Hello,

We train search teams for a regional fire service, and we need a small radio-controlled rescue robot on four star-spoke wheels. It carries a camera into rubble and ceiling voids and drags a pilot line behind it. We would take ten a year.

It has to pass a hatch 370 mm wide and 330 mm high with its wheels straight (springy aerials may brush the edge) and fit a shelf 600 mm long. One person carries it in with other kit, so 3.5 kg is the limit. It should climb an 80 mm step, keep all four wheels down with one of them on an 80 mm block, and have 95 mm free under the middle of its body. It pulls the line with 10 N, does at least 0.4 m/s on the flat, and turns round within a circle of 1.2 m.

The operator sees only the picture. On a flat floor the body may rise and fall by no more than 20 mm. The lens should stay 190 mm or more above the floor, swing 80 degrees to either side of straight ahead, and look 30 degrees down and 15 up. The picture must stay on if the drive battery runs flat, so that we can find the robot.

We already own six-channel 40 MHz transmitters, 2.4 GHz monitors and chargers for nickel-metal hydride packs of five and six cells. Ten minutes of hard driving on a charge is enough if the drive pack can be changed without tools. The sites are dry but very dusty.

We can pay about 5,000 euros each, with no separate money for tooling. Your maker is presumably the usual small-machine firm: it mills, turns, welds and bends in house, and buys in castings, mouldings, gears, prints, cut sheet and circuit boards.

Regards,
Training workshop

# The design

## What the rubble asks for

I size the drive for the full 3.5 kg, shared equally by the axles: 3.5 × 9.81 / 2 = 17.2 N each. The hardest moment is a level paddle hooked on an edge, with the axle's weight a whole wheel radius away. At the rear, the 10 N line pulls 116 mm above the floor and adds 10 × 116 / 320 = 3.6 N. With 105 mm paddles the rear axle needs (17.2 + 3.6) × 0.105 = 2.2 N m. But its foothold then lies only 320 − 105 = 215 mm from the front axle and takes more of the weight, so the peak is 2.2 × 320 / 215 = 3.3 N m.

## Six paddles, 105 mm long

A rimless wheel lifts its axle each time it rolls over a tip. The table takes the wheel as bare spokes.

| Paddles | Rise and fall | Verdict |
|---|---|---|
| 4 | 105 × (1 − cos 45°) = 31 mm | too much |
| 5 | 20 mm | no margin |
| **6** | 14 mm | chosen |
| 8 | 8 mm | eight more paddles per robot, and a smaller gap to bite with |

The thickness of blade and pads brings the real figure to 13 mm: the hub stands at 92 mm on two paddles and 105 mm on one. A level paddle is thus above an 80 mm step and comes down on it.

Above √(9.81 × 0.105) = 1.0 m/s the wheels would leave the floor, so the gearing must stay below that.

## Steering, drive and springing

| Question | Options | Decision |
|---|---|---|
| Steering | front axle only; skid; both axles | At 30° of lock, front steering sweeps a 1.6 m circle, and both axles sweep 1.0 m. Skid steering drags tips sideways, which a hooked paddle can't do. Both axles steer. |
| Motors | one in the chassis; one on each axle | A chassis motor needs sliding, jointed shafts to axles that rise and roll. One motor rides on each axle, at the cost of clearance there. |
| Springing | one axle on a plain pivot; links and dampers | A pivot keeps four wheels down, but passes six blows a turn to the camera. Each axle gets four links and two oil dampers. |

One wheel on an 80 mm block, with wheel middles 288 mm apart, asks for asin(80/288) = 16° between the axles. With its dampers at opposite stops, each axle should roll about 30°, an estimate to be tested.

## From a small motor to 2.2 N m

A brushed 380 motor gives 15 mN m at its rated 2.5 A. At 85% efficiency it needs 2.2 / (0.015 × 0.85), about 173 to 1. Three spur stages (11:80, 12:66, 11:50) make 181.8 to 1, which gives 2.3 N m rated and 5.1 N m at the controller's 5.5 A limit. The 3.3 N m peak is above the rating, so it may last only a moment.

There is no differential, so a wheel in the air can't rob the other. One wheel may therefore get all 5.1 N m. In the 5 mm neck of the axle shaft that is 16 × 5,100 / (π × 5³) = 208 MPa, which suits quenched and tempered 42CrMo4: it yields in shear at about 520. A ball and cross pin in a slotted cup pass the torque across each kingpin. Every gear shaft runs in ball bearings.

The same torque puts 5.1 / 0.105 = 49 N on one paddle tip. When it bends the blade away from its hub tooth, the weakest section is at the two screw holes: 49 × 77 / (33.2 × 1.5² / 6), about 300 MPa. That would bend 6061, so the blades are 7075-T6, which yields at about 470. How many such loads the edges of the holes stand must be worked out before release. Rubber pads and a tread cover the tips.

## Turning the knuckles

The middle of a wheel stands 42 mm outside its kingpin. At a friction of 0.8, turning both wheels on the spot takes 2 × 8.6 × 0.8 × 0.042 = 0.58 N m. A standard servo holds 0.45 N m. Its 24 mm arm and the 33 mm knuckle arm make that 0.62 N m when straight, and more toward full lock. Its peak of 1.3 N m covers the rear axle, which needs 0.70 N m while the line pulls. A lug on each fork stops the steering at 30.5°.

## Dampers that never go slack

A main spring of 0.33 N/mm works against a rebound spring of 0.085 N/mm. Each damper carries 4.4 N at ride height and 13.4 N at its bump stop. Of the 39 mm stroke, 21.5 mm is left for bump.

## A camera above the debris

The ball's centre is 235 mm up, on a yoke over the front of the chassis. Tilting about that centre leaves the servo little weight to hold. A 17 × 26 mm bearing carries the head, so the pan servo only turns it. The ranges are 90° to each side, 40° down and 20° up.

The camera has its own five-cell pack on the deck. The picture therefore survives a flat drive pack, though pan and tilt then stop, because their signals come from the receiver.

## Materials and processes for ten robots

Without tooling money, moulds and dies are out. The shaped housings are printed in nylon powder, and only the seats, holes and faces that must fit are machined.

| Pieces | Material | Process |
|---|---|---|
| Star hubs | aluminium 6061-T6 | turned, then milled |
| Paddles | aluminium 7075-T6, 1.5 mm | laser-cut, anodised |
| Pads, treads | chloroprene rubber | water-jet cut |
| Axle shafts, spurs, second wheels, motor pinions | 42CrMo4 | turned; gears hobbed |
| First gear wheels | C45 | turned, hobbed |
| Pinion shafts, wheel shafts | 16MnCr5 | turned, toothed or milled, case hardened |
| Axle cases, knuckles, guards, battery box, covers, carriers, camera shells | PA12 | powder printed; any bearing seats bored |
| Links, steering rods | aluminium 7075-T6 | bar, tapped |
| Damper bodies; caps | aluminium 6061-T6; 7075-T6 | turned |
| Rod guides; pistons; rods | phosphor bronze; acetal; stainless 303 | turned |
| Side plates; posts, rails | aluminium 6061-T6 | laser-cut; drawn bar |
| Yoke, bracket, door, motor plates | aluminium 5052-H32 | laser-cut, bent where needed |
| Deck | polycarbonate | milled |

Motors, servos, ball ends, bearings, radio, controller, camera module and batteries are bought as standard parts.

## Leads that follow moving axles

The drive pack feeds a 20 A fuse, a stop switch, a plug on the deck and a two-channel controller. The most it gives is 2 × 5.5 + 5 = 16 A. Motor plugs are tied to cross posts, with a slack loop beyond each for the axle's drop and roll. The front steering lead is wound into a coil. The tilt servo's lead lies in a free bow between two clips.

For a hand caught by a paddle, the main switch, the plug and the receiver's fail-safe are not enough. A push-pull switch for 20 A therefore stands on the deck's tail. A push on its red knob cuts off the drive pack, which stays off until someone pulls the knob out; the picture stays on. Two walls of a printed guard stand 3.5 mm higher than the knob and 22 mm apart, so large rubble slides over it and a finger still reaches it.

## Building and servicing it

Posts, battery box, deck and camera bracket go onto one side plate, and the other plate closes the chassis. The camera head follows, then the finished axles, the wheels, and last the battery and fuse board. Two screws free each motor with its pinion, once the lower link beside it is let down. The pack drops out through a belly door with one thumb screw.

## Check against the brief

| Target | Verdict |
|---|---|
| Hatch 370 × 330 mm | met: 330 wide; about 285 high over the camera's lead, on one paddle |
| Shelf 600 mm | met: 530 straight, 560 at full lock |
| 3.5 kg | planned at 2.8 kg; to be tested on a scale |
| 80 mm step | torque is there; climb to be tested |
| 80 mm block | enough roll by estimate; to be tested |
| 95 mm under the body | met at ride height: 108 under the door's knob |
| 10 N line | met on torque: at most 3.3 of 5.1 N m, for a moment on a hooked edge; grip to be tested |
| 0.4 m/s | met: 0.47 at rated torque (45 rpm × 0.63 m) |
| 1.2 m circle | 1.0 by geometry; to be tested |
| 20 mm rise and fall | met at a crawl: 13; at speed the springs may add to it, to be tested |
| Lens at 190 mm | met at ride height: 218 at full down-tilt |
| Camera angles | met: 90° each side, 40° down, 20° up |
| Picture with a flat drive pack | met: the camera's own 1.6 Ah at 0.1 A gives up to 16 hours, less what pan and tilt have used |
| Ten minutes | 1.6 Ah at 6 A gives 16; to be tested |
| Pack change without tools | met |
| Customer's radio, monitors, chargers | met: 40 MHz, 2.4 GHz, five and six cells |
| Dust | gears closed in, bearings shielded; to be tested |
| 5,000 euros, no tooling | not costed, and to be priced for ten robots before release; printed housings, cut sheet and standard servos serve it |

I accept these weak spots, all but the last:

- The axle cases clear the floor by only 52 mm.
- The locked shafts and parallel steering make the wheels scrub and may widen the turn.
- The line pulls on the rear axle and uses an estimated 9 mm of its dampers' bump travel.
- The rebound spring has a small fatigue margin, estimated at 1.2 for 100,000 full strokes.
- Stones narrower than 22 mm can get between the stop guard's walls and press the knob, or jam under it so that it can't be pushed. The gap must be cleared before each run, and the guard is to be tested in rubble. That isn't enough for a caught hand, so this stays open: the guard needs a soft cover that keeps stones out and lets a finger push the knob, and the model has none yet.

One more could hurt someone. It is a need missed, and must change before release; the model still lacks the brake described here:

- The motors brake only by being shorted, so the robot can creep on a slope, and drop out of a ceiling void onto someone. With the stop knob pushed in, even that braking ends. Each axle needs a brake that holds the robot without power but can be released by hand, to free a caught hand. A robot that hangs by one axle, with the line pulling too, puts (3.5 × 9.81 + 10) × 0.105 = 4.7 N m on it, so each brake must hold 4.7 / 181.8 = 26 mN m on the motor's shaft. Its kind and its release have to be worked out, and room for it must still be found, as the lower link passes close behind the motor.

design.py (build123d, millimetres) builds the pieces and their assembly, and ends with product, the parts list, where each made piece names the folder of its shop programs. Its other words: bodies: what moves as one, the first standing still; joins: how the copies of a body hold; joints: a tree, each at 0 in the pose drawn; flexible: thin and springy; stops: copies that meet at the end of a range; loops: pins that close a linkage; couples: gears, screws, belts and cables; followers: pushed along until they touch; rolls: how it runs on the floor; springs: their two ends; cables: drawn only; order: each copy with the way it comes from, and how far; show: about six seconds of the product at work; along: threaded on before the wire is fixed; wobbles: wheels off centre; carries: the load of its use; yearly: how many are made in a year; spec: the ratings, loads, sizes and flows of such a product; drives: what moves each axis; tools: tool points with their payload. Part 1 of 4:

FILE: design.py
"""Radio-controlled rescue crawler on four star wheels. The front, with the camera, is at -x."""

import functools
import math

from build123d import *


UP = (Align.CENTER, Align.CENTER, Align.MIN)
DOWN = (Align.CENTER, Align.CENTER, Align.MAX)
BURR, SMALL_EDGE, EDGE, BIG_EDGE = 0.1, 0.2, 0.3, 0.5  # lead-ins on turned corners
M3_HOLE, M2_HOLE = 3.4, 2.4
PILOT, SMALL_PILOT = 2.3, 1.7  # for thread-forming screws of 2.9 and 2.2
SHEET, YOKE_T = 1.5, 2  # bracket, door and motor plates; yoke and tilt link. Bends have a radius of one thickness
PIN_D, PIN_PRESS = 3, 0.02  # hardened ISO 8734 dowels
INSERT_D, INSERT_L = 4, 4  # brass heat-set inserts M3

WHEELBASE = 320
FRONT_STEER, REAR_STEER, STEER_LOCK = -20, 0, 30
CAMERA_PAN, CAMERA_TILT = 16, -20  # from looking along +y, level
PAN_RANGE, TILT_RANGE = (0, 180), (-40, 20)

# Star wheel; its axis is z, from the hub's inner face outward
PADDLES = 6
TIP_R = 105
HUB_D, HUB_L = 64, 40
HUB_FLAT_R, SLOT_R, SLOT_W = 24.5, 21, 1.7
HUB_BORE_D, HUB_BORE_L = 38, 28
HUB_RECESS_D, HUB_RECESS_L = 38, 4
HUB_GROOVE_R, HUB_GROOVE_W = 13.5, 10  # lightens the web round the socket
HUB_POCKET_D, HUB_POCKET_L, HUB_POCKET_R, HUB_POCKET_ANGLE = 7.5, 35, 23.8, 25.5  # lightens each tooth from the inner face
HEX_AF, HEX_DEPTH, HEX_PLAY, HEX_CORNER_R = 12, 5, 0.1, 1.5  # the 12 mm wheel hexagon of model cars
HUB_BORE = [(HUB_RECESS_D, HUB_RECESS_L), (5.2, HUB_L - HUB_RECESS_L - HUB_BORE_L), (HUB_BORE_D, HUB_BORE_L)]
PADDLE_T, PADDLE_W, PADDLE_R, PADDLE_CORNER = 1.5, HUB_L, TIP_R - 3, 3  # beyond the blade the tip is solid rubber
PADDLE_SCREW_R, PADDLE_SCREW_PITCH, PADDLE_THREAD = 28, 22, 7.5
PADDLE_SLOTS, PADDLE_SLOT, PADDLE_SLOT_R, PADDLE_SLOT_PITCH = 3, (28, 7.5), 82, 12  # lighten the blade under its pads
DRIVER_SLOT = (9.4, 3.4)  # lets a straight driver through the first paddle to the screws of the last
TONGUE_L, TONGUE_NECK, TONGUE_W = 3.5, 12, 15  # the dovetail that keys the tread into its blade
PAD_T, PAD_W, PAD_L, PAD_CORNER = 1, 42, 42, 6
NOTCH_W, NOTCH_R = 3, 102
AXLE_Z = TIP_R * math.cos(math.pi / PADDLES) + (PADDLE_T / 2 + PAD_T) * math.sin(math.pi / PADDLES)

# Axle
KINGPIN_Y, HUB_Y = 102, 124  # at full twist and lock the paddles clear the dampers by 5 and the camera head by 8
BEARINGS = {"684": (4, 9, 4, 5.6), "688": (8, 16, 5, 10.6), "6803": (17, 26, 5, 19.9)}  # bore, outside, width, inner ring
TUBE_D, TUBE_BORE = 20, 13.5
FORK_Y, FORK_W, FORK_GAP, EAR_T, EAR_R, KINGPIN_D = KINGPIN_Y - 14, 22, 34.1, 5, 6.5, 6
CASE_IN, CASE_OUT, CASE_SPLIT, CASE_WALL = (8, 28), (2.5, 33.5), 18, 2.2  # along y
BOSS_D, CASE_SCREW_Y, CASE_MIDDLE = 7, 24, (-12, -6)
CASE_DOWELS, DOWEL_L, DOWEL_DEPTH = [(25, 2), (-42.5, -19.5)], 10, 5.6
LUG_T, LUG_R, LOWER_LUG_Y = 5, 6, 58
LOWER_LUG, UPPER_LUG = (-18, -12), (-20, 26)

# Gears: 11 to 80, 12 to 66, 11 to 50, in all 181.8 to 1
MOTOR_MESH, MIDDLE_MESH, AXLE_MESH = (0.4, 11, 80), (0.5, 12, 66), (0.8, 11, 50)  # module, teeth of the pinion, teeth of the wheel
SHIFT, BACKLASH = 0.35, 0.05  # each pinion is shifted out, and its wheel in
STAGE_1, STAGE_2, STAGE_3 = (wheel / pinion for _, pinion, wheel in (MOTOR_MESH, MIDDLE_MESH, AXLE_MESH))
SECOND_ANGLE, FIRST_ANGLE, MOTOR_ANGLE = 186, 293, 165  # each shaft as seen from the one it drives
FIRST_GEAR_W, SECOND_GEAR_W, SPUR_W = 3, 4.5, 6
GEAR_SEAT, PRESS, GEAR_FLOAT = 5, 0.04, 0.1  # float: at each end of a shaft
GEAR_HOLES, GEAR_HOLE_D, GEAR_HOLE_R = 6, 7.5, 9.6
FIRST_GEAR_Y, SECOND_GEAR_Y = 9, 22.5
SPUR_BORE, PINION_BORE = 8, 2.28
SPUR_PIN_Y, SPUR_HOLES, SPUR_HOLE_D, SPUR_HOLE_R = 11.7, 6, 9, 12
MOTOR_D, MOTOR_L, MOTOR_SHAFT_D, MOTOR_PILOT_D, MOTOR_SCREW_PITCH = 28, 38, 2.3, 10, 17  # the standard face of a 380 motor
MOTOR_SEAT_D, MOTOR_FACE_Y = MOTOR_PILOT_D + 0.03, CASE_OUT[0] - SHEET
MOTOR_PLATE_D, MOTOR_PLATE_ANGLE, MOTOR_EAR_R, MOTOR_EAR_ANGLE, MOTOR_EAR_D = 30, 202, 18.5, 68, 8  # the ears stand outside the can
MOTOR_SCREW_HOLE, MOTOR_HEAD_ROOM = 2.7, (5, 2.9)
MOTOR_FUSE, MOTOR_TAG_R = (7, 11, 2), 9


def polar(radius, angle, origin=(0, 0)):
    return origin[0] + radius * math.cos(math.radians(angle)), origin[1] + radius * math.sin(math.radians(angle))


def tip_d(module, teeth, shift):
    return round(module * (teeth + 2 + 2 * shift), 2)


def pinion_of(mesh):
    return mesh[0], mesh[1], SHIFT


def wheel_of(mesh):
    return mesh[0], mesh[2], -SHIFT


def centres(mesh):
    return mesh[0] * (mesh[1] + mesh[2]) / 2


def length(steps):
    return round(sum(step[1] for step in steps), 3)


SECOND_AT = polar(centres(AXLE_MESH), SECOND_ANGLE)
FIRST_AT = polar(centres(MIDDLE_MESH), FIRST_ANGLE, SECOND_AT)
MOTOR_AT = polar(centres(MOTOR_MESH), MOTOR_ANGLE, FIRST_AT)
MOTOR_SCREWS = [polar(MOTOR_SCREW_PITCH / 2, MOTOR_PLATE_ANGLE + turn, MOTOR_AT) for turn in (90, -90)]
MOTOR_EARS = [polar(MOTOR_EAR_R, MOTOR_PLATE_ANGLE + side * MOTOR_EAR_ANGLE, MOTOR_AT) for side in (1, -1)]
CASE_SCREWS = [(17, -20.5), (14.5, 22.2), *MOTOR_EARS]
CASE_ROOMS = [((0, 0), 21.3), (SECOND_AT, 17.6), (MOTOR_AT, 5.5), (FIRST_AT, 17.1)]

# Turned pieces are lists of (diameter, length), from z = 0 upward; a bore of 0 is solid.
JOURNAL = (3.99, 4)
FIRST_SHAFT = [JOURNAL, (GEAR_SEAT + PRESS, FIRST_GEAR_W + 1), (tip_d(*pinion_of(MIDDLE_MESH)), 15.2), (5.1, 0.6), JOURNAL]
SECOND_SHAFT = [JOURNAL, (5.1, 6), (tip_d(*pinion_of(AXLE_MESH)), 8.5), (GEAR_SEAT + PRESS, SECOND_GEAR_W + 0.8), JOURNAL]
SPUR = [(10.4, 0.8), (13, 6.2), (tip_d(*wheel_of(AXLE_MESH)), SPUR_W), (10.4, 6.8)]
FIRST_GEAR, SECOND_GEAR = [(tip_d(*wheel_of(MOTOR_MESH)), FIRST_GEAR_W)], [(tip_d(*wheel_of(MIDDLE_MESH)), SECOND_GEAR_W)]
MOTOR_PINION = [(tip_d(*pinion_of(MOTOR_MESH)), 5.5)]

# Axle shaft, drive cup and wheel shaft, measured outward from the kingpin
SHAFT_D, JOINT_BALL_D, JOINT_PIN_L, NECK_D, NECK_END = 7.99, 7.8, 14, 5, 10
JOINT_TIP, JOINT_NOSE_D, JOINT_PIN_HOLE = 4.5, 5, PIN_D + 0.02  # the pin slides in, and a set screw in the nose locks it
WAIST_D, WAIST_RAMP, WAISTS = 5.5, 3, [(7 - FORK_Y, 1), (35, FORK_Y - 7)]  # between the bearings; they wind up a little at each paddle's blow
AXLE_CLIP, ROD_CLIP = (7, 14, 0.9), (1.9, 4.5, 0.5)  # DIN 6799: groove, outside, thickness
CLIP_GROOVE_D, CLIP_GROOVE_W, CLIP_Y = AXLE_CLIP[0], 1, FORK_Y + 0.2  # outside the fork's bearing
CUP_BACK, CUP_SLOT_W, CUP_SLOT_R = 3.9, 3.4, 0.5  # the pin has 0.2 of play each way
KNUCKLE_PLAY = 0.3  # end play in the fork: more than the two nylon widths scatter, and less than the pin has in its slot
INNER_BEARING, OUTER_BEARING, STUB_AF, STUB_HEX_L = 8, 19, 7, 6.8
WHEEL_SHAFT = [(14, 11.5), (10.4, 0.4), (SHAFT_D, 22.5), (3.9, 2.2), (5, 9.8)]
WHEEL_SHAFT_BORE = [(10.2, 9.3), (0, length(WHEEL_SHAFT) - 9.3)]
BEARING_SPACER, BEARING_SPACER_BORE = [(10.4, OUTER_BEARING - INNER_BEARING - BEARINGS["688"][2])], 8.1
ADAPTER, ADAPTER_AF = [(10.4, 0.8), (13.2, 6.2)], STUB_AF + 0.05
KNUCKLE_D, KNUCKLE_BACK, KNUCKLE_ROOM_D, KNUCKLE_H, KNUCKLE_FLANGE_D = 22, 5.5, 16.4, FORK_GAP - KNUCKLE_PLAY, 36
KINGPIN_SEAT, KINGPIN_BUSH, KINGPIN_BUSH_BORE = 4, [(KINGPIN_D - 0.03, 9.4), (9, 0.9)], 3.1  # seat: how deep the bush stands in the knuckle
STEER_ARM, STEER_ARM_T = 33, 6
STEER_STOP, STOP_REACH, STOP_L, STOP_T = STEER_LOCK + 0.5, 21, 24, 8  # a lug on each fork stops the steering arm before the drive cup meets its shaft

# Steering servo of standard size, lying on the axle with its shaft along x
SERVO_L, SERVO_W, SERVO_H, SERVO_FLANGE, SERVO_FLANGE_T = 40, 20, 36, 27, 2.5
SERVO_HOLES, SERVO_OFFSET = (48, 10), 10
SERVO_X, SERVO_Y, SERVO_Z = 4, -34, 22
SERVO_TAIL_Y = SERVO_Y + SERVO_OFFSET - SERVO_L / 2
SERVO_ARM, SERVO_ARM_TOP, POST_T = 24, 42, 7.6
GUARD_Z, GUARD_T, GUARD_W, GUARD_NOSE_W = 34, 2, 64, 36
GUARD_LINE = [(-12, 30), (-7, GUARD_Z), (46, GUARD_Z), (64, 22)]
GUARD_SCREWS = [(-1, -26), (-1, 26), (12, 0)]
TOW_EYE_X, TOW_EYE_D = 59, 4

# Ball ends: ball, eye, eye width, shank, centre to shank end, depth of the thread, foot and head of the ball
LINK_END = dict(ball=7.8, eye=11, width=3, shank=6.4, reach=14, thread=8.3, foot=8, head=4.5)
DAMPER_END = dict(LINK_END, reach=12, thread=6.3)
STEER_END = dict(ball=5.8, eye=9, width=3, shank=5.6, reach=14, thread=8.3, foot=5.5, head=3.5)
LINK_D, TIE_ROD_D, LINK_THREAD, STUD_L, CAP_STUD_L = 5, 6, 9, 16, 10  # the studs are steel set screws M3

# Chassis; the side plate is symmetric about x = 0
PLATE_Y, PLATE_T = 37, 3
PLATE_LINE = [(48, 117), (63, 136), (76, 154), (106, 154), (106, 164), (91, 168), (91, 187)]
WINDOW = [(11, 154.5), (51, 154.5), (44, 164), (5, 164)]
PLATE_SLOT, PLATE_SLOT_SIZE = (23.5, 146.5), (11, 4)
LOWER_PIVOT, UPPER_PIVOT, DAMPER_PIVOT = (35, 123), (64, 152), (79, 166)
POST_AT, TOP_SCREW, BOBBIN_AT = (41, 133), (64, 169), (101, 159)
BOX_SCREWS = [(0, 123), *((x, z) for x in (-23.5, 23.5) for z in (123, 133.5))]
BOX, BOX_Z, BOX_WALL, BOX_BOSS_D = (57, 64, 27), PLATE_LINE[0][1], 2, 8  # the battery box
BOX_LEAD_AT, BOX_LEAD_WAY, BOX_PLUG_AT, FOAM_AT, FOAM = (-20, -17), (10, 12), (0, -17), (0, 16), (36, 20, 8)
DOOR_TONGUE, DOOR_CATCH, DOOR_PLAY = 20, (28, 8), 0.15
KNOB_AT, KNOB_D, KNOB_H, KNOB_THREAD = (16, -33.5), 13, 7, 6
POST, POST_BORE = [(6, 2 * PLATE_Y)], [(3, 8), (0, 2 * PLATE_Y - 16), (3, 8)]
RAIL, RAIL_Z, RAIL_SCREW_X = [(7, 176)], 176.5, 48
DECK_Z, DECK_T, DECK_X, DECK_TAB = 181.5, 2, (-62, 90), (22, 60)
DECK_HOLES = [((47, 27), 14), ((51, -14), 18), ((-36, 22), 14)]  # cable ways, which the plugs pass
BOBBIN = [(7, 4), (13, 2)]
TIE_W, TIE_TAIL, TIE_LEANS, PLUG_TIE_TAIL, TIE_SLOT = 3, 49, (11, 16), 19, (5, 2)
DAMPER_SPACER, M3_CLOSE = [(6, 3.5)], 3.2
BRACKET_X, BRACKET_TOP, BRACKET_FLANGE, BRACKET_PLAY = (-116, -56), 178, 15.8, 0.2  # play: at each flange, until its screws draw it to the plate
COVER_AT, COVER_SIZE, COVER_H, COVER_WALL, COVER_R = (-32, 147.5), (52, 39), 18, 1.8, 6
OVAL, OVAL_H, OVAL_RIM, OVAL_DROP = (40, 19), 3.5, 3, 1.5
LAMP_AT = (-26, 162.3)
COVER_SCREWS, COVER_BOSS_D, COVER_SEAT = [(-51.5, 134.5), (-12.5, 134.5)], 8.6, 9.1
BOARD_T, POWER_BOARD, POWER_BOARD_R, POWER_GAP = 1.6, (47, 34), 4, 3
POWER_PAD_X, POWER_PAD_Z, POWER_PAD_HOLE = [-43 + 6 * k for k in range(4)], 158, 2.15
LAMP_PAD, LAMP_PAD_HOLE = (-20.8, POWER_PAD_Z), 1.15
CARRIER_T, CARRIER_GAP, LINER_END, LINER_PLAY = 1.5, (32, 20), -18, 0.15
CAMERA_BOARD_AT, CAMERA_BOARD, CAMERA_BOARD_R, CAMERA_BOARD_HOLES, CAMERA_GAP = (5, 3.5), (56, 63), 3, (47, 54), 8
PLUG_PITCH = {"ZH": 1.5, "PH": 2, "XH": 2.5}  # three series of keyed JST sockets, so that only the two servos share a plug
HEADERS, HEADER_Y = [(-10, "ZH"), (-4, "PH"), (2, "PH"), (8.5, "XH"), (15, "PH"), (20.5, "ZH")], 27  # x and series of each socket, and y of its pin 2
SWITCH_AT, SWITCH_SIZE, SWITCH_SCREW_PITCH, SWITCH_SLOT = (15, -32.5), (30, 8, 10), 22, (14, 4.4)
STOP_AT, STOP_BODY, STOP_KNOB, STOP_TRAVEL = (79, -18), (22, 20, 22), (16, 8), 5  # the stop switch: pushed in is off
STOP_GUARD, STOP_ROOF, STOP_SCREWS = (28, 36, 42), 3, [(75, -4), (75, -32)]
AERIAL_AT, AERIAL_RAKE, AERIAL_D, AERIAL_WALL, AERIAL_L, AERIAL_DEPTH = (39, -30), 7.5, 4, 0.8, 315, 5.5
AERIAL_POST, AERIAL_POST_BORE = [(4, 5.5), (3, 1.8), (6, 23.5), (5 + PRESS, 4)], [(1.6, 10), (2.5, 24.8)]
AERIAL_CAP, AERIAL_CAP_BORE, AERIAL_SEAT_D = [(8, 11.5)], [(5, 4.8), (2.5, 6.7)], AERIAL_D + 0.1
DRIVE_BATTERY, BATTERY_R, CELL_D, CELL_L, HUMP_AT = (59, 52, 18), 8, 17, 32, (8, -3)  # 2/3A cells
CONTROLLER = (34, 30, 13)
RECEIVER_AT, RECEIVER = (50, 12), (30, 14, 22)
SOCKETS, SOCKET_PITCH, SOCKET_Z, SOCKET_DEPTH, SERVO_PLUG = 7, 4, 15, 6, (2.6, 8, 14)  # keyed three-pole servo plugs
SERVO_PIN_PITCH = 2.54  # from the top: pulse, plus, minus
PLUG_AT, PLUG = (73, 27), (22, 11, 5.6)
POWER_PLUG, SIGNAL_PLUG = (22, 10.2, 5.2), (16, 8, 5)  # pairs; the power plug is an XT30
STEERING_PLUGS, SWITCH_PLUG_AT = {"front": (-117, 168), "rear": (89, 175)}, (84, 0)

# Damper, measured down its axis from the upper ball
DAMPER_FULL, STROKE = 126, 39
DAMPER_THREAD, DAMPER_PITCH, DAMPER_BORE, ROD_D = 12, 0.75, 8, 3
CAP = [(15, 12)]
CAP_BORE = [(3, 4), (10, 0.8), (DAMPER_THREAD - DAMPER_PITCH, 1.2), (DAMPER_THREAD, 6)]  # the body stops on the ledge round an 8 x 1 O-ring
BODY_TOP = DAMPER_END["reach"] + length(CAP_BORE[:2])
BODY = [(11, 2.4), (DAMPER_THREAD, 20.6), (10.9, 2.2), (13, 29.7), (10, 2.3)]  # the nose holds the seal, and is the bump stop
BODY_BORE = [(DAMPER_BORE, 52.2), (5.6, 3.9), (3.2, 1.1)]  # filled with silicone oil but for 8 mm of air, which takes up the rod's volume
COLLAR_TOP, COLLAR = 30, [(18, 5), (13.4, 1.5)]
GUIDE, GUIDE_BORE = [(6.3, 10), (5.6 + PRESS, 2)], ROD_D + 0.05  # pressed in from the inside, over the seal; its top is the stop at full length
PISTON, PISTON_BORE, PISTON_HOLE_D, PISTON_HOLE_R = [(7.85, 1.5)], 3.1, 0.8, 2.7
ROD, ROD_TIP, ROD_GROOVE_W = [(ROD_D, 57.6), (ROD_D, 7)], 1.6, 0.55  # tip: above the piston, which lies between two E-clips
SPRING_SEAT, SPRING_SEAT_BORE = [(13.4, 1.5), (16.4, 1.5)], [(10.5, 2), (ROD_D + 0.1, 1)]  # its spring holds it on the ball end; the recess takes the body's nose
SEAT_BEVEL = 0.9  # under the flange, which passes the axle's lug when the axle hangs
# The main spring (0.33 N/mm) works against a rebound spring under the piston (0.085 N/mm), so that neither goes slack in the stroke.
# They leave 4.4 N at ride height, which carries the chassis, and 13.4 N at the bump stop. At full length the rebound spring bears 30% of its wire's strength.
SPRING_D, SPRING_WIRE, SPRING_COILS, SPRING_FREE = 16.2, 1.1, 13, 79
REBOUND_D, REBOUND_WIRE, REBOUND_COILS, REBOUND_FREE = 7.6, 0.45, 13.5, 51

# Camera head
PAN_X, BALL_Z, BALL_D, SHELL_WALL, SHELL_SPLIT = -72, 235, 60, 2, 6
LENS_D, LENS_FACE, SHELL_POST_X, GROMMET_HOLE, STUB_ANGLE = 14, 27, 15, 7, 20
YOKE_GAP, YOKE_W, YOKE_TIP_R, PIVOT_PLAY = 64, 21, 5, 0.4
MICRO_BODY, MICRO_BELOW, MICRO_ABOVE, MICRO_OFFSET = (23, 12.2), 18.4, 4.1, 5.5  # nine-gram servo
SPLINE_D, SPLINE_TOP = 4.8, 11.3
MICRO_HOLES, MICRO_FLANGE_T, HORN_TOP, HORN_T, HORN_HOLES = 28, 2.5, 12.6, 2.5, (7.5, 16)
PAN_HUB, PAN_HUB_BORE, PAN_HUB_SCREW_R = [(16.98, 4.9), (19.8, 6), (32, 3)], [(0, 5.4), (15, 8.5)], 12.5  # below its flange
DISC_HORN_D, DISC_HORN_R = 19.6, 5.2
PAN_CARRIER_D, PAN_ROOM_D, PAN_SCREWS = 31, 23, [polar(18.5, angle) for angle in (60, 180, 300)]
PAN_BEARING_Z = BRACKET_TOP - SHEET - BEARINGS["6803"][2]
PAN_SERVO_Z, YOKE_Z = PAN_BEARING_Z - HORN_TOP, BRACKET_TOP - SHEET + length(PAN_HUB[1:])
DRIVER_HOLE, LEAD_CLIP, YOKE_CLIP_AT, BRACKET_CLIP_AT = 4, (6, 8, 3.8), (-5, 6), (-108, -11)
TILT_SERVO_Z, TILT_CRANK, TILT_LINK_X, CRANK_LEAD = 200.5, HORN_HOLES[1], -31.3, 10
TILT_LINK_L, PIVOT_HOLE, PIVOT_BORE = BALL_Z - TILT_SERVO_Z, 3.5, 2.3
PIVOT_BUSH, CRANK_BUSH = [(3.45, YOKE_T + 2 * PIVOT_PLAY), (5.5, 0.6)], [(3.45, 12.3), (5.5, 0.6)]

# Ball centres on the +y side of an axle, in the axle's frame
LOWER_BALLS = ((LOWER_PIVOT[0] - WHEELBASE / 2, PLATE_Y - LINK_END["foot"], LOWER_PIVOT[1] - AXLE_Z), (LOWER_LUG[0], LOWER_LUG_Y - LINK_END["foot"], LOWER_LUG[1]))
UPPER_BALLS = ((UPPER_PIVOT[0] - WHEELBASE / 2, PLATE_Y - LINK_END["foot"], UPPER_PIVOT[1] - AXLE_Z), (UPPER_LUG[0], LUG_T / 2 + LINK_END["foot"], UPPER_LUG[1]))
DAMPER_BALLS = ((DAMPER_PIVOT[0] - WHEELBASE / 2, PLATE_Y + PLATE_T + length(DAMPER_SPACER) + LINK_END["foot"], DAMPER_PIVOT[1] - AXLE_Z), (LOWER_LUG[0], LOWER_LUG_Y + LUG_T + LINK_END["foot"], LOWER_LUG[1]))
DAMPER_L = math.dist(*DAMPER_BALLS)
SAG = DAMPER_FULL - DAMPER_L
SPRING_TOP = COLLAR_TOP + COLLAR[0][1]
SPRING_L, REBOUND_L = DAMPER_L - DAMPER_END["reach"] - SPRING_SEAT[1][1] - SPRING_TOP, SAG + GUIDE[0][1] + ROD_CLIP[2]
STEER_BALL_Z = STEER_ARM_T / 2 + STEER_END["foot"]
SERVO_BALL_X = SERVO_X + SERVO_ARM_TOP + STEER_END["foot"]
DRAG_L = math.dist((SERVO_BALL_X, SERVO_Y, SERVO_Z - SERVO_ARM), (STEER_ARM, KINGPIN_Y, STEER_BALL_Z))


def rod_steps(d, span):
    """A link's rod, for balls that lie span apart; the ball ends take up the last tenths."""
    return [(d, math.floor(10 * (span - 2 * LINK_END["reach"])) / 10)]


LOWER_LINK, UPPER_LINK = rod_steps(LINK_D, math.dist(*LOWER_BALLS)), rod_steps(LINK_D, math.dist(*UPPER_BALLS))
TIE_ROD, DRAG_LINK = rod_steps(TIE_ROD_D, 2 * KINGPIN_Y), rod_steps(LINK_D, DRAG_L)


# ---------------------------------------------------------------- sketches

def corners(steps, inside=False, edge=EDGE):
    """(radius, z) along a stepped round. Standing corners and a bore's mouths get a lead-in; a thread relief gets a ramp on its thread's side."""
    way = 1 if inside else -1
    radii = [99 if inside else 0, *(d / 2 for d, _ in steps), 99 if inside else 0]
    points, z = [], 0
    for k, (_, long) in enumerate(steps, 1):
        r = radii[k]
        for end, side in ((z, -1), (z + long, 1)):
            other = radii[k + side]
            drop = way * (other - r)
            in_relief = not inside and r < min(radii[k - 1], radii[k + 1])
            by_relief = not inside and 0 < other < r < radii[k + 2 * side]
            if in_relief and other < radii[k - side]:
                pair = [(r, end - side * 1.5 * (other - r))]
            elif drop > 0 and r > 0 and not by_relief and (not inside or other == 99):
                c = min(edge, drop / 2, long / 4)
                pair = [(r, end - side * c), (r + way * c, end)][::side]
            else:
                pair = [(r, end)]
            points += [p for p in pair if not points or math.dist(p, points[-1]) > 1e-6]
        z += long
    return [(round(r, 4), round(z, 4)) for r, z in points]


def half_section(steps, bore=0, edge=EDGE):
    """Half the section of a turned piece; bore is a diameter, or a list of steps."""
    holes = bore if isinstance(bore, list) else [(bore, length(steps))]
    with BuildSketch(Plane.XZ, mode=Mode.PRIVATE) as sketch:
        Polygon(*corners(steps, False, edge), *corners(holes, True, edge)[::-1], align=None)
    return sketch.sketch


def tooth_gaps(module, teeth, shift, z):
    """The gaps of an involute gear of 20 degrees, with a tooth on +x."""
    pitch_r, pressure = module * teeth / 2, math.radians(20)
    base_r, root_r, top_r = pitch_r * math.cos(pressure), pitch_r - module * (1.25 - shift), pitch_r + module * (1.1 + shift)
    half_tooth = (module * (math.pi / 2 + 2 * shift * math.tan(pressure)) - BACKLASH) / (2 * pitch_r) + math.tan(pressure) - pressure
    start = max(base_r, root_r)
    flank = []
    for r in (start + (top_r - start) * f for f in (0, 0.4, 1)):
        roll = math.acos(min(1, base_r / r))
        flank.append((r, math.degrees(math.pi / teeth - half_tooth + math.tan(roll) - roll)))
    with BuildSketch(mode=Mode.PRIVATE) as gap:
        with BuildLine():
            for side in (1, -1):
                ThreePointArc(*(polar(r, side * a) for r, a in flank))
                if start > root_r:
                    Line(polar(root_r, side * flank[0][1]), polar(start, side * flank[0][1]))
            Line(polar(root_r, flank[0][1]), polar(root_r, -flank[0][1]))
            Polyline(polar(top_r, flank[-1][1]), (top_r + module / 2, 0), polar(top_r, -flank[-1][1]))
        make_face()
    with BuildSketch(Plane.XY.offset(z), mode=Mode.PRIVATE) as gaps:
        with PolarLocations(0, teeth, start_angle=180 / teeth):
            add(gap.sketch)
    return gaps.sketch


def belt_outline(circles, grow=0):
    """The outline that a taut belt would make round circles ((x, y), radius), given counter-clockwise."""
    spans = []
    for (a, ra), (b, rb) in zip(circles, circles[1:] + circles[:1]):
        normal = math.degrees(math.atan2(b[1] - a[1], b[0] - a[0]) - math.acos((ra - rb) / math.dist(a, b)))
        spans.append((polar(ra + grow, normal, a), polar(rb + grow, normal, b), normal))
    with BuildSketch(mode=Mode.PRIVATE) as sketch:
        with BuildLine():
            for (centre, r), before, after in zip(circles, spans[-1:] + spans, spans):
                ThreePointArc(before[1], polar(r + grow, before[2] + (after[2] - before[2]) % 360 / 2, centre), after[0])
                Line(after[0], after[1])
        make_face()
    return sketch.sketch


def across(y):
    """The plane square to an axle at y. Its coordinates are x and z, and its normal is -y."""
    return Plane.XZ.offset(-y)


def channel(width, high, t=SHEET):
    """The section of a sheet bent to a U: its web lies on z = 0, and it is extruded along x."""
    with BuildSketch(Plane.YZ, mode=Mode.PRIVATE) as sketch:
        with Locations((0, high)):
            RectangleRounded(width, 2 * high, 2 * t)
            RectangleRounded(width - 2 * t, 2 * (high - t), t, mode=Mode.SUBTRACT)
            Rectangle(2 * width, 2 * high, align=(Align.CENTER, Align.MIN), mode=Mode.SUBTRACT)
    return sketch.sketch


def turned(steps, bore=0, edge=EDGE):
    with BuildPart() as part:
        revolve(half_section(steps, bore, edge), Axis.Z)
    return part.part


# ---------------------------------------------------------------- star wheel

def make_hub():
    """A ratchet-shaped hub: each paddle lies on a tall tooth, and the flat before it leaves room for its screws."""
    with BuildPart() as part:
        revolve(half_section([(HUB_D, HUB_L)], HUB_BORE, BIG_EDGE), Axis.Z)
        with BuildSketch():
            with PolarLocations(0, PADDLES):
                with Locations((HUB_FLAT_R, PADDLE_T / 2)):
                    Rectangle(10, 24, align=(Align.MIN, Align.MAX))
                with Locations((SLOT_R, PADDLE_T / 2)):
                    Rectangle(5, SLOT_W, align=(Align.MIN, Align.MAX))
        extrude(amount=HUB_L, mode=Mode.SUBTRACT)
        with BuildSketch(Plane.XY.offset(HUB_RECESS_L)) as socket:
            RegularPolygon((HEX_AF + HEX_PLAY) / 2, 6, major_radius=False)
            fillet(socket.vertices(), HEX_CORNER_R)
        with BuildSketch(Plane.XY.offset(HUB_RECESS_L)):
            Circle(HUB_GROOVE_R + HUB_GROOVE_W / 2)
            Circle(HUB_GROOVE_R - HUB_GROOVE_W / 2, mode=Mode.SUBTRACT)
        extrude(amount=HEX_DEPTH, mode=Mode.SUBTRACT)
        with PolarLocations(HUB_POCKET_R, PADDLES, start_angle=HUB_POCKET_ANGLE):
            Cylinder(HUB_POCKET_D / 2, HUB_POCKET_L, align=UP, mode=Mode.SUBTRACT)
        with PolarLocations(0, PADDLES):
            with Locations(*(Plane((PADDLE_SCREW_R, PADDLE_T / 2, (HUB_L + s * PADDLE_SCREW_PITCH) / 2), z_dir=(0, -1, 0)) for s in (-1, 1))):
                Cylinder(1.5, PADDLE_THREAD, align=DOWN, mode=Mode.SUBTRACT)
    return part.part


def blade(root, tip, width, corner):
    with BuildSketch(mode=Mode.PRIVATE) as sketch:
        with Locations((root, 0)):
            Rectangle(tip - root, width, align=(Align.MIN, Align.CENTER))
        fillet(sketch.vertices().group_by(Axis.X)[-1], corner)
        if tip > NOTCH_R:
            with Locations((NOTCH_R + 5, 0)):
                SlotOverall(10, NOTCH_W, mode=Mode.SUBTRACT)
    return sketch.sketch


def tread_room():
    """All that lies beyond the blade's end, and the dovetail in it."""
    side = [(PADDLE_R - TONGUE_L, TONGUE_W / 2), (PADDLE_R, TONGUE_NECK / 2), (PADDLE_R, PAD_W), (TIP_R + 1, PAD_W)]
    with BuildSketch(mode=Mode.PRIVATE) as sketch:
        Polygon(*((x, -y) for x, y in side), *side[::-1], align=None)
    return sketch.sketch


def make_paddle():
    with BuildPart() as part:
        with BuildSketch():
            add(blade(SLOT_R + 0.3, PADDLE_R, PADDLE_W, PADDLE_CORNER))
            add(tread_room(), mode=Mode.SUBTRACT)
            with Locations((PADDLE_SLOT_R, 0)), GridLocations(0, PADDLE_SLOT_PITCH, 1, PADDLE_SLOTS):
                SlotOverall(*PADDLE_SLOT, mode=Mode.SUBTRACT)
        extrude(amount=PADDLE_T)
        with Locations((PADDLE_SCREW_R, 0)), GridLocations(0, PADDLE_SCREW_PITCH, 1, 2):
            Hole(M3_HOLE / 2)
    return part.part


def make_first_paddle():
    """One on each wheel: its two slots lie on the axes of its neighbour's screws."""
    with BuildPart() as part:
        add(make_paddle())
        with BuildSketch():
            with Locations((PADDLE_SCREW_R / math.cos(2 * math.pi / PADDLES), 0)), GridLocations(0, PADDLE_SCREW_PITCH, 1, 2):
                SlotOverall(*DRIVER_SLOT)
        extrude(amount=PADDLE_T, mode=Mode.SUBTRACT)
    return part.part


def make_tread():
    """Covers the blade's edge and is bonded between the two pads, so that the wheel stands on 3.5 mm of solid rubber."""
    with BuildPart() as part:
        with BuildSketch():
            add(blade(TIP_R - PAD_L, TIP_R, PAD_W, PAD_CORNER))
            add(tread_room(), mode=Mode.INTERSECT)
        extrude(amount=PADDLE_T)
    return part.part


def make_pad():
    with BuildPart() as part:
        extrude(blade(TIP_R - PAD_L, TIP_R, PAD_W, PAD_CORNER), PAD_T)
    return part.part


def make_adapter():
    """The wheel nut clamps hub, adapter, both inner rings and their spacer against the shaft's shoulder."""
    with BuildPart() as part:
        revolve(half_section(ADAPTER, STUB_AF, BIG_EDGE), Axis.Z)
        with BuildSketch():
            RegularPolygon(HEX_AF / 2, 6, major_radius=False)
            RegularPolygon(ADAPTER_AF / 2, 6, major_radius=False, mode=Mode.SUBTRACT)
        extrude(amount=length(ADAPTER), mode=Mode.INTERSECT)
    return part.part


# ---------------------------------------------------------------- drive train

def make_wheel_shaft():
    """Its inner end is the drive cup: the axle shaft's pin swings and slides in the slot. A hexagon drives the wheel."""
    with BuildPart() as part:
        revolve(half_section(WHEEL_SHAFT, WHEEL_SHAFT_BORE, BIG_EDGE), Axis.Z)
        fillet(part.faces().filter_by(Plane.XY).sort_by(Axis.Z)[1].outer_wire().edges(), CUP_SLOT_R)
        with BuildSketch(Plane.YZ):
            RectangleRounded(CUP_SLOT_W, 2 * WHEEL_SHAFT_BORE[0][1], CUP_SLOT_R)
        extrude(amount=WHEEL_SHAFT[0][0], both=True, mode=Mode.SUBTRACT)
        with BuildSketch(Plane.XY.offset(length(WHEEL_SHAFT[:3]))):
            Circle(SHAFT_D)
            RegularPolygon(STUB_AF / 2, 6, major_radius=False, mode=Mode.SUBTRACT)
        extrude(amount=-STUB_HEX_L, mode=Mode.SUBTRACT)
    return part.part


def make_bearing_spacer():
    return turned(BEARING_SPACER, BEARING_SPACER_BORE, BURR)


def joint_end():
    """(radius, z) from the tip of the axle shaft: the nose, the ball's front, its widest circle, its back, the neck and the shank."""
    r, nose = JOINT_BALL_D / 2, JOINT_NOSE_D / 2
    back = r * math.sqrt(0.5)
    return [(nose, KINGPIN_Y + JOINT_TIP), (nose, KINGPIN_Y + math.sqrt(r * r - nose * nose)), (r, KINGPIN_Y), (back, KINGPIN_Y - back),
            (NECK_D / 2, KINGPIN_Y - 2 * back + NECK_D / 2), (NECK_D / 2, KINGPIN_Y - NECK_END), (SHAFT_D / 2, KINGPIN_Y - NECK_END - 2)]


def waist(start, end):
    return [(SHAFT_D / 2, start), (WAIST_D / 2, start + WAIST_RAMP), (WAIST_D / 2, end - WAIST_RAMP), (SHAFT_D / 2, end)]


def axle_pins():
    """Where a pin crosses the axle shaft, which way, and its hole: at each ball, and at the spur."""
    return [(KINGPIN_Y, (1, 0, 0), JOINT_PIN_HOLE), (-KINGPIN_Y, (1, 0, 0), JOINT_PIN_HOLE), (SPUR_PIN_Y, (0, 1, 0), PIN_D - PIN_PRESS)]


def make_axle_shaft():
    """One shaft to both wheels, as a locked differential; each end is a ball with a cross pin, for a drive cup."""
    with BuildPart() as part:
        with BuildSketch(Plane.XZ):
            with BuildLine():
                end = joint_end()
                ThreePointArc(*end[1:4])
                Polyline(*end[3:], (SHAFT_D / 2, 0), (0, 0), (0, end[0][1]), *end[:2])
            make_face()
            mirror(about=Plane.XZ)
            for span in WAISTS:
                Polygon(*waist(*span)[::-1], align=None, mode=Mode.SUBTRACT)
        revolve(axis=Axis.Z)
        for side in (1, -1):
            with BuildSketch(Plane.XY.offset(side * CLIP_Y)):
                Circle(SHAFT_D)
                Circle(CLIP_GROOVE_D / 2, mode=Mode.SUBTRACT)
            extrude(amount=side * CLIP_GROOVE_W, mode=Mode.SUBTRACT)
            with Locations(Plane((0, 0, side * KINGPIN_Y), z_dir=(0, 0, side))):
                Cylinder(1.5, JOINT_TIP, align=UP, mode=Mode.SUBTRACT)  # tapped M3
        for z, way, d in axle_pins():
            with Locations(Plane((0, 0, z), z_dir=way)):
                Hole(d / 2, SHAFT_D)
    return part.part


def toothed(steps, k):
    """Where the teeth begin on step k of a blank, and their width."""
    return length(steps[:k]), steps[k][1]


def make_spur():
    with BuildPart() as part:
        revolve(half_section(SPUR, SPUR_BORE), Axis.Z)
        z, width = toothed(SPUR, 2)
        extrude(tooth_gaps(*wheel_of(AXLE_MESH), z), width, mode=Mode.SUBTRACT)
        with PolarLocations(SPUR_HOLE_R, SPUR_HOLES):
            Hole(SPUR_HOLE_D / 2)
        with Locations(Plane((0, 0, SPUR_PIN_Y - CASE_IN[0] - GEAR_FLOAT), z_dir=(0, 1, 0))):
            Hole(PIN_D / 2, 10)
    return part.part


def make_gear(blank, mesh):
    with BuildPart() as part:
        revolve(half_section(blank, GEAR_SEAT), Axis.Z)
        extrude(tooth_gaps(*wheel_of(mesh), 0), length(blank), mode=Mode.SUBTRACT)
        with PolarLocations(GEAR_HOLE_R, GEAR_HOLES):
            Hole(GEAR_HOLE_D / 2)
    return part.part


def make_first_shaft():
    with BuildPart() as part:
        revolve(half_section(FIRST_SHAFT), Axis.Z)
        z, width = toothed(FIRST_SHAFT, 2)
        extrude(tooth_gaps(*pinion_of(MIDDLE_MESH), z), width, mode=Mode.SUBTRACT)
    return part.part


def make_second_shaft():
    with BuildPart() as part:
        revolve(half_section(SECOND_SHAFT), Axis.Z)
        z, width = toothed(SECOND_SHAFT, 2)
        extrude(tooth_gaps(*pinion_of(AXLE_MESH), z), width, mode=Mode.SUBTRACT)
    return part.part


def make_motor_pinion():
    with BuildPart() as part:
        revolve(half_section(MOTOR_PINION, PINION_BORE, SMALL_EDGE), Axis.Z)
        extrude(tooth_gaps(*pinion_of(MOTOR_MESH), 0), length(MOTOR_PINION), mode=Mode.SUBTRACT)
    return part.part


# ---------------------------------------------------------------- axle case and knuckle

def steering_arm(side=1):
    """The outline of a knuckle's arm, round its kingpin."""
    return belt_outline([((STEER_ARM, 0), 4.5), ((3, side * 4), 8)])


def case_half(side):
    """What both halves share, before they are hollowed: the gear room's housing, a tube, the kingpin fork with its steering stop, and the lower link's lug."""
    k = side > 0
    with BuildPart() as part:
        with BuildSketch(across(CASE_SPLIT)):
            add(belt_outline(CASE_ROOMS, CASE_WALL))
        extrude(amount=CASE_SPLIT - CASE_OUT[k])
        fillet(part.faces().sort_by(Axis.Y)[-1 if k else 0].edges(), 2)
        with BuildSketch(across(CASE_SPLIT)):
            for x, z in CASE_SCREWS:
                add(belt_outline([((x, z), BOSS_D / 2 + 0.5), ((0.7 * x + 0.3 * CASE_MIDDLE[0], 0.7 * z + 0.3 * CASE_MIDDLE[1]), BOSS_D)]))
        extrude(amount=CASE_SPLIT - (CASE_SCREW_Y if k else CASE_IN[0]))
        with BuildSketch(across(CASE_SPLIT)):
            with Locations(*CASE_DOWELS):
                Circle(BOSS_D / 2)
        extrude(amount=-side * (DOWEL_DEPTH + 1.6))
        with BuildSketch(across(CASE_IN[k])):
            Circle(TUBE_D / 2)
        extrude(amount=CASE_IN[k] - side * FORK_Y)
        with BuildSketch(across(side * FORK_Y)):
            RectangleRounded(FORK_W, FORK_GAP + 2 * EAR_T, 4)
        extrude(amount=side * 6)
        for up in (1, -1):
            with BuildSketch(Plane.XY.offset(up * FORK_GAP / 2)):
                with Locations((0, side * (FORK_Y + KINGPIN_Y) / 2)):
                    Rectangle(2 * EAR_R, KINGPIN_Y - FORK_Y)
                with Locations((0, side * KINGPIN_Y)):
                    Circle(EAR_R)
                    Circle(KINGPIN_D / 2, mode=Mode.SUBTRACT)
            extrude(amount=up * EAR_T)
        with BuildSketch():
            Polygon((0, side * (FORK_Y - STOP_L)), (STOP_REACH, side * (FORK_Y - STOP_T)), (STOP_REACH, side * FORK_Y), (0, side * FORK_Y), align=None)
            with Locations(Location((0, side * KINGPIN_Y), -side * STEER_STOP)):
                add(steering_arm(side), mode=Mode.SUBTRACT)
        extrude(amount=STOP_T / 2, both=True)
        with BuildSketch(across(side * LOWER_LUG_Y)):
            add(belt_outline([((0, 0), TUBE_D / 2 + 1), (LOWER_LUG, LUG_R)]))
            with Locations(LOWER_LUG):
                Circle(M3_HOLE / 2, mode=Mode.SUBTRACT)
        extrude(amount=-side * LUG_T)
        with Locations((*GUARD_SCREWS[k], 0)):
            Cylinder(BOSS_D / 2, GUARD_Z, align=UP)
    return part.part


def case_seats(side):
    """The bearing seats of a half: centre (x, z), y of the mouth, the way into it, and the bearing."""
    inside = CASE_IN[side > 0]
    return [((0, 0), inside, side, "688"), (FIRST_AT, inside, side, "684"), (SECOND_AT, inside, side, "684"), ((0, 0), side * FORK_Y, -side, "688")]


def case_hollows(side):
    k = side > 0
    with BuildPart() as part:
        with BuildSketch(across(CASE_SPLIT)):
            add(belt_outline(CASE_ROOMS))
        extrude(amount=CASE_SPLIT - CASE_IN[k])
        with BuildSketch(across(CASE_SPLIT)):
            with Locations(*CASE_DOWELS):
                Circle(PIN_D / 2)
        extrude(amount=-side * DOWEL_DEPTH)
        with BuildSketch(across(CASE_IN[k])):
            Circle(TUBE_BORE / 2)
        extrude(amount=CASE_IN[k] - side * FORK_Y)
        for at, y, way, size in case_seats(side):
            _, outside, width, ring = BEARINGS[size]
            with Locations(Plane((at[0], y, at[1]), z_dir=(0, way, 0))):
                Cylinder((outside - PRESS) / 2, width, align=UP)
                Cylinder(ring / 2 + 0.5, width + 0.4, align=UP)
                Cone(outside / 2 + 0.4, outside / 2 - 0.1, 0.5, align=UP)
        with Locations((*GUARD_SCREWS[k], GUARD_Z)):
            Cylinder(PILOT / 2, 9, align=DOWN)
    return part.part


def motor_plate_outline():
    """The motor's axis is the origin, and its screws lie on y."""
    with BuildSketch(mode=Mode.PRIVATE) as sketch:
        for side in (1, -1):
            add(belt_outline([((0, 0), MOTOR_PLATE_D / 2), (polar(MOTOR_EAR_R, side * MOTOR_EAR_ANGLE), MOTOR_EAR_D / 2)]))
    return sketch.sketch


def make_motor_plate():
    """Takes the motor's heat off the nylon. Two screws from outside free it with motor and pinion, and the hole that is left lets grease in."""
    with BuildPart() as part:
        extrude(motor_plate_outline(), SHEET)
        Hole(MOTOR_PILOT_D / 2 + 0.1)
        with GridLocations(0, MOTOR_SCREW_PITCH, 1, 2):
            Hole(MOTOR_SCREW_HOLE / 2)
        with Locations(*(polar(MOTOR_EAR_R, side * MOTOR_EAR_ANGLE) for side in (1, -1))):
            Hole(M3_HOLE / 2)
    return part.part


def make_motor_case():
    """The long half of the axle: it carries the motor, the servo's two posts and the upper links' lug."""
    flange_x, middle_y = SERVO_X + SERVO_FLANGE, SERVO_Y + SERVO_OFFSET
    low, high = SERVO_Z - SERVO_W / 2, SERVO_Z + SERVO_W / 2
    with BuildPart() as part:
        add(case_half(-1))
        with BuildSketch(across(middle_y - SERVO_HOLES[0] / 2)):
            Polygon((0, 0), (7, -6), (flange_x, low), (flange_x, high), (flange_x - 10, high), (14, low + 2), (-3, 9), align=None)
        extrude(amount=POST_T / 2, both=True)
        with BuildSketch(across(middle_y + SERVO_HOLES[0] / 2)):
            Polygon((-5, 0), (7, -6), (flange_x, low), (flange_x, GUARD_Z), (-5, GUARD_Z), align=None)
        extrude(amount=POST_T / 2, both=True)
        with BuildSketch(across(0)):
            add(belt_outline([((0, 17), 14), (UPPER_LUG, LUG_R)]))
            with Locations(UPPER_LUG):
                Circle(M3_HOLE / 2, mode=Mode.SUBTRACT)
        extrude(amount=LUG_T / 2, both=True)
        with BuildSketch(across(CASE_IN[0])):
            with Locations(Location(MOTOR_AT, MOTOR_PLATE_ANGLE)):
                add(motor_plate_outline())
        extrude(amount=CASE_IN[0] - CASE_OUT[0])
        add(case_hollows(-1), mode=Mode.SUBTRACT)
        for places, d, depth in (([MOTOR_AT], MOTOR_SEAT_D, CASE_IN[0] - CASE_OUT[0]), (MOTOR_SCREWS, *MOTOR_HEAD_ROOM), (MOTOR_EARS, INSERT_D, INSERT_L + 1)):
            with Locations(*(Plane((x, CASE_OUT[0], z), z_dir=(0, 1, 0)) for x, z in places)):
                Cylinder(d / 2, depth, align=UP, mode=Mode.SUBTRACT)
        with BuildSketch(across(CASE_SPLIT)):
            with Locations(*CASE_SCREWS):
                Circle(PILOT / 2)
        extrude(amount=CASE_SPLIT - CASE_OUT[0], mode=Mode.SUBTRACT)
        with BuildSketch(Plane.YZ.offset(flange_x)):
            with Locations((middle_y, SERVO_Z)), GridLocations(*SERVO_HOLES, 2, 2):
                Circle(PILOT / 2)
        extrude(amount=-8.5, mode=Mode.SUBTRACT)
        with Locations((*GUARD_SCREWS[2], GUARD_Z)):
            Cylinder(PILOT / 2, 9, align=DOWN, mode=Mode.SUBTRACT)
    return part.part


def make_gear_case():
    """The short half of the axle; two dowels line its bearing seats up with those of the long half."""
    with BuildPart() as part:
        add(case_half(1))
        add(case_hollows(1), mode=Mode.SUBTRACT)
        with BuildSketch(across(CASE_SCREW_Y)):
            with Locations(*CASE_SCREWS):
                Circle(M3_CLOSE / 2)
        extrude(amount=CASE_SCREW_Y - CASE_SPLIT, mode=Mode.SUBTRACT)
    return part.part


def make_knuckle():
    """The kingpin is z and the wheel shaft y; turned over, it serves the other side."""
    _, outside, width, _ = BEARINGS["688"]
    seat, nose = outside - PRESS, OUTER_BEARING + width
    with BuildPart() as part:
        with BuildSketch(Plane.XY):
            Polygon((0, -KNUCKLE_BACK), (KNUCKLE_D / 2, -KNUCKLE_BACK), (KNUCKLE_D / 2, nose - 9), (KNUCKLE_FLANGE_D / 2, nose - 2), (KNUCKLE_FLANGE_D / 2, nose), (0, nose), align=None)
        revolve(axis=Axis.Y)
        with BuildSketch():
            add(belt_outline([((0, 0), KNUCKLE_BACK - 0.2), ((0, 8), KNUCKLE_BACK - 0.2)]))
        extrude(amount=KNUCKLE_H / 2, both=True)
        chamfer([edge for k in (0, -1) for edge in part.faces().filter_by(Plane.XY).sort_by(Axis.Z)[k].edges()], BIG_EDGE)
        with BuildSketch():
            add(steering_arm())
        extrude(amount=STEER_ARM_T / 2, both=True)
        with Locations(Plane((0, -KNUCKLE_BACK, 0), z_dir=(0, -1, 0))):
            CounterSinkHole(KNUCKLE_ROOM_D / 2, KNUCKLE_ROOM_D / 2 + 1, KNUCKLE_BACK + INNER_BEARING, 90)
            Cylinder(seat / 2, KNUCKLE_BACK + INNER_BEARING + width, align=DOWN, mode=Mode.SUBTRACT)
        with Locations(Plane((0, nose, 0), z_dir=(0, 1, 0))):
            CounterBoreHole(outside / 2 - 1.2, seat / 2, width, nose)
        with Locations(*(Plane((0, 0, up * KNUCKLE_H / 2), z_dir=(0, 0, up)) for up in (1, -1))):
            CounterSinkHole(KINGPIN_D / 2, KINGPIN_D / 2 + EDGE, KINGPIN_SEAT, 90)
        Hole(INSERT_D / 2)
        with Locations((STEER_ARM, 0)):
            Hole(M3_HOLE / 2)
    return part.part


def make_kingpin_bush():
    """Stands in a milled seat of the knuckle, which takes the wheel's load; its screw draws it onto a brass insert."""
    return turned(KINGPIN_BUSH, KINGPIN_BUSH_BORE, BURR)

def make_guard():
    """The shield over the servo; its nose slopes and tapers, and has the eye for a tow line."""
    (lip_x, _), _, (knee_x, _), (nose_x, nose_z) = GUARD_LINE
    with BuildPart() as part:
        with BuildSketch(Plane.XZ) as side:
            Polygon(*GUARD_LINE, *((x, z + GUARD_T * (1 if z == GUARD_Z else 1.4)) for x, z in GUARD_LINE[::-1]), align=None)
            fillet(side.vertices().group_by(Axis.Y)[-1], 4)
        extrude(amount=GUARD_W / 2, both=True)
        with BuildSketch(Plane.XZ.offset(-GUARD_NOSE_W / 2 + 3)):
            Polygon((knee_x + 3, nose_z), (nose_x, nose_z), (knee_x, GUARD_Z + 1), (knee_x - 4, GUARD_Z + 1), align=None)
        extrude(amount=GUARD_T)
        mirror(about=Plane.XZ)
        with BuildSketch() as plan:
            Polygon((lip_x, -GUARD_W / 2), (knee_x + 4, -GUARD_W / 2), (nose_x, -GUARD_NOSE_W / 2), (nose_x, GUARD_NOSE_W / 2), (knee_x + 4, GUARD_W / 2), (lip_x, GUARD_W / 2), align=None)
            fillet(plan.vertices(), 3)
            with Locations((lip_x, 0)):
                Rectangle(2 * (GUARD_LINE[1][0] - lip_x), 42, mode=Mode.SUBTRACT)
            with Locations(*GUARD_SCREWS):
                Circle(M3_CLOSE / 2, mode=Mode.SUBTRACT)
            with Locations((TOW_EYE_X, 0)):
                Circle(TOW_EYE_D / 2, mode=Mode.SUBTRACT)
        extrude(amount=2 * GUARD_Z, mode=Mode.INTERSECT)
    return part.part


# ---------------------------------------------------------------- links and dampers

def make_link(rod):
    """Tapped M3 at both ends, for the steel studs that carry its ball ends."""
    return turned(rod, [(3, LINK_THREAD), (0, length(rod) - 2 * LINK_THREAD), (3, LINK_THREAD)], SMALL_EDGE)


def make_damper_cap():
    return turned(CAP, CAP_BORE)


def make_damper_body():
    return turned(BODY, BODY_BORE, SMALL_EDGE)


def make_spring_collar():
    return turned(COLLAR, DAMPER_THREAD, SMALL_EDGE)


def make_rod_guide():
    return turned(GUIDE, GUIDE_BORE, BURR)


def rod_grooves():
    """Where the groove of each of the piston's clips begins."""
    return ROD_TIP - ROD_GROOVE_W, ROD_TIP + length(PISTON)


def make_damper_rod():
    with BuildPart() as part:
        revolve(half_section(ROD, 0, SMALL_EDGE), Axis.Z)
        with BuildSketch(*(Plane.XY.offset(z) for z in rod_grooves())):
            Circle(ROD_D)
            Circle(ROD_CLIP[0] / 2, mode=Mode.SUBTRACT)
        extrude(amount=ROD_GROOVE_W, mode=Mode.SUBTRACT)
    return part.part


def make_piston():
    with BuildPart() as part:
        revolve(half_section(PISTON, PISTON_BORE, BURR), Axis.Z)
        with PolarLocations(PISTON_HOLE_R, 2, start_angle=90):
            Hole(PISTON_HOLE_D / 2)
    return part.part


def seat_outline():
    """(radius, z) along the outside of the spring seat, with its bevel."""
    r, z = SPRING_SEAT[-1][0] / 2, length(SPRING_SEAT)
    return [*corners(SPRING_SEAT, edge=SMALL_EDGE)[:-2], (r, z - SEAT_BEVEL), (r - SEAT_BEVEL, z)]


def make_spring_seat():
    with BuildPart() as part:
        with BuildSketch(Plane.XZ):
            Polygon(*seat_outline(), *corners(SPRING_SEAT_BORE, True, SMALL_EDGE)[::-1], align=None)
        revolve(axis=Axis.Z)
    return part.part


def make_spring(outside, wire, fitted):
    with BuildPart() as part:
        Cylinder(outside / 2, fitted, align=UP)
        Hole(outside / 2 - wire)
    return part.part


def make_damper_spacer():
    return turned(DAMPER_SPACER, M3_CLOSE, SMALL_EDGE)


# ---------------------------------------------------------------- chassis

def both_ends(*points):
    return [(side * x, z) for x, z in points for side in (1, -1)]


def make_side_plate():
    """Lies flat: its y is the height above the floor."""
    with BuildPart() as part:
        with BuildSketch() as sketch:
            Polygon(*PLATE_LINE, *((-x, z) for x, z in PLATE_LINE[::-1]), align=None)
            fillet(sketch.vertices(), 4)
            with BuildSketch(mode=Mode.PRIVATE) as window:
                Polygon(*WINDOW, align=None)
                fillet(window.vertices(), 1.5)
                mirror(about=Plane.YZ)
            add(window.sketch, mode=Mode.SUBTRACT)
            with Locations(*both_ends(PLATE_SLOT)):
                SlotOverall(*PLATE_SLOT_SIZE, mode=Mode.SUBTRACT)
            with Locations(*both_ends((sum(DECK_TAB) / 2, DECK_Z + DECK_T / 2))):
                Rectangle(DECK_TAB[1] - DECK_TAB[0] + 0.4, DECK_T + 0.3, mode=Mode.SUBTRACT)
            with Locations(*both_ends(LOWER_PIVOT, UPPER_PIVOT, DAMPER_PIVOT, POST_AT, TOP_SCREW, BOBBIN_AT, (RAIL_SCREW_X, RAIL_Z)), *BOX_SCREWS):
                Circle(M3_CLOSE / 2, mode=Mode.SUBTRACT)
            with Locations(*COVER_SCREWS):
                Circle(1.5, mode=Mode.SUBTRACT)  # tapped M3
        extrude(amount=PLATE_T)
    return part.part


def make_post():
    return turned(POST, POST_BORE)


def make_rail():
    with BuildPart() as part:
        revolve(half_section(RAIL, 0, BIG_EDGE), Axis.Z)
        with Locations(*(Plane((0, 0, length(RAIL) / 2 + side * RAIL_SCREW_X), z_dir=(1, 0, 0)) for side in (1, -1))):
            Hole(1.5)
    return part.part


def make_battery_box():
    """Open below, and z = 0 is its rim. It walls the pack off from the link screws, and its roof carries the speed controller."""
    sides = [Plane((x, side * PLATE_Y, z - BOX_Z), z_dir=(0, side, 0)) for x, z in BOX_SCREWS for side in (1, -1)]
    with BuildPart() as part:
        with BuildSketch():
            RectangleRounded(*BOX[:2], BOX_WALL + 1)
        extrude(amount=BOX[2])
        with Locations(*sides):
            Cylinder(BOX_BOSS_D / 2, PLATE_Y - BOX[1] / 2 + BOX_WALL, align=DOWN)
        with BuildSketch():
            with Locations(KNOB_AT):
                Rectangle(BOX_BOSS_D + 2, 2 * (PLATE_Y + KNOB_AT[1]))
        extrude(amount=BOX_BOSS_D)
        with BuildSketch(across(PLATE_Y)):
            RectangleRounded(*DOOR_CATCH, 2)
            Rectangle(DOOR_TONGUE + 4 * DOOR_PLAY, SHEET + DOOR_PLAY, align=(Align.CENTER, Align.MAX), mode=Mode.SUBTRACT)
        extrude(amount=PLATE_Y - BOX[1] / 2)
        with BuildSketch():
            RectangleRounded(BOX[0] - 2 * BOX_WALL, BOX[1] - 2 * BOX_WALL, 1)
        extrude(amount=BOX[2] - BOX_WALL, mode=Mode.SUBTRACT)
        with BuildSketch(Plane.XY.offset(BOX[2])):
            with Locations(BOX_LEAD_AT):
                RectangleRounded(*BOX_LEAD_WAY, 2)
        extrude(amount=-BOX_WALL, mode=Mode.SUBTRACT)
        with Locations(*sides, Plane((*KNOB_AT, 0), z_dir=(0, 0, -1))):
            Cylinder(INSERT_D / 2, INSERT_L + 1.3, align=DOWN, mode=Mode.SUBTRACT)
    return part.part


def make_battery_door():
    """The belly's skid. Its tongue lies in the box's catch and one thumb screw holds it, so the pack is changed without tools."""
    with BuildPart() as part:
        with BuildSketch() as sketch:
            with Locations((0, BOX[1] / 2 - 2 * DOOR_PLAY)):
                Rectangle(BOX[0], BOX[1] / 2 + PLATE_Y + 2, align=(Align.CENTER, Align.MAX))
            Rectangle(DOOR_TONGUE, PLATE_Y, align=(Align.CENTER, Align.MIN))
            fillet([v for v in sketch.vertices() if abs(v.X) > DOOR_TONGUE or v.Y > BOX[1] / 2], 3)
            with Locations(KNOB_AT):
                Circle(M3_HOLE / 2, mode=Mode.SUBTRACT)
        extrude(amount=SHEET)
    return part.part


def micro_screws():
    return [(-MICRO_OFFSET + side * MICRO_HOLES / 2, 0) for side in (1, -1)]


def make_camera_bracket():
    """Fitted upside down; the origin is on the pan axis. Its web shuts the pan bearing's outer ring into the carrier."""
    with BuildPart() as part:
        extrude(Pos(BRACKET_X[0] - PAN_X) * channel(2 * (PLATE_Y - BRACKET_PLAY), BRACKET_FLANGE), BRACKET_X[1] - BRACKET_X[0])
        with Locations(*(Plane((-x - PAN_X, 0, BRACKET_TOP - z), z_dir=(0, 1, 0)) for x, z in (DAMPER_PIVOT, TOP_SCREW))):
            Hole(M3_HOLE / 2)
        with BuildSketch():
            Circle(PAN_ROOM_D / 2)
            with Locations(*PAN_SCREWS):
                Circle(M3_CLOSE / 2)
        extrude(amount=SHEET, mode=Mode.SUBTRACT)
    return part.part
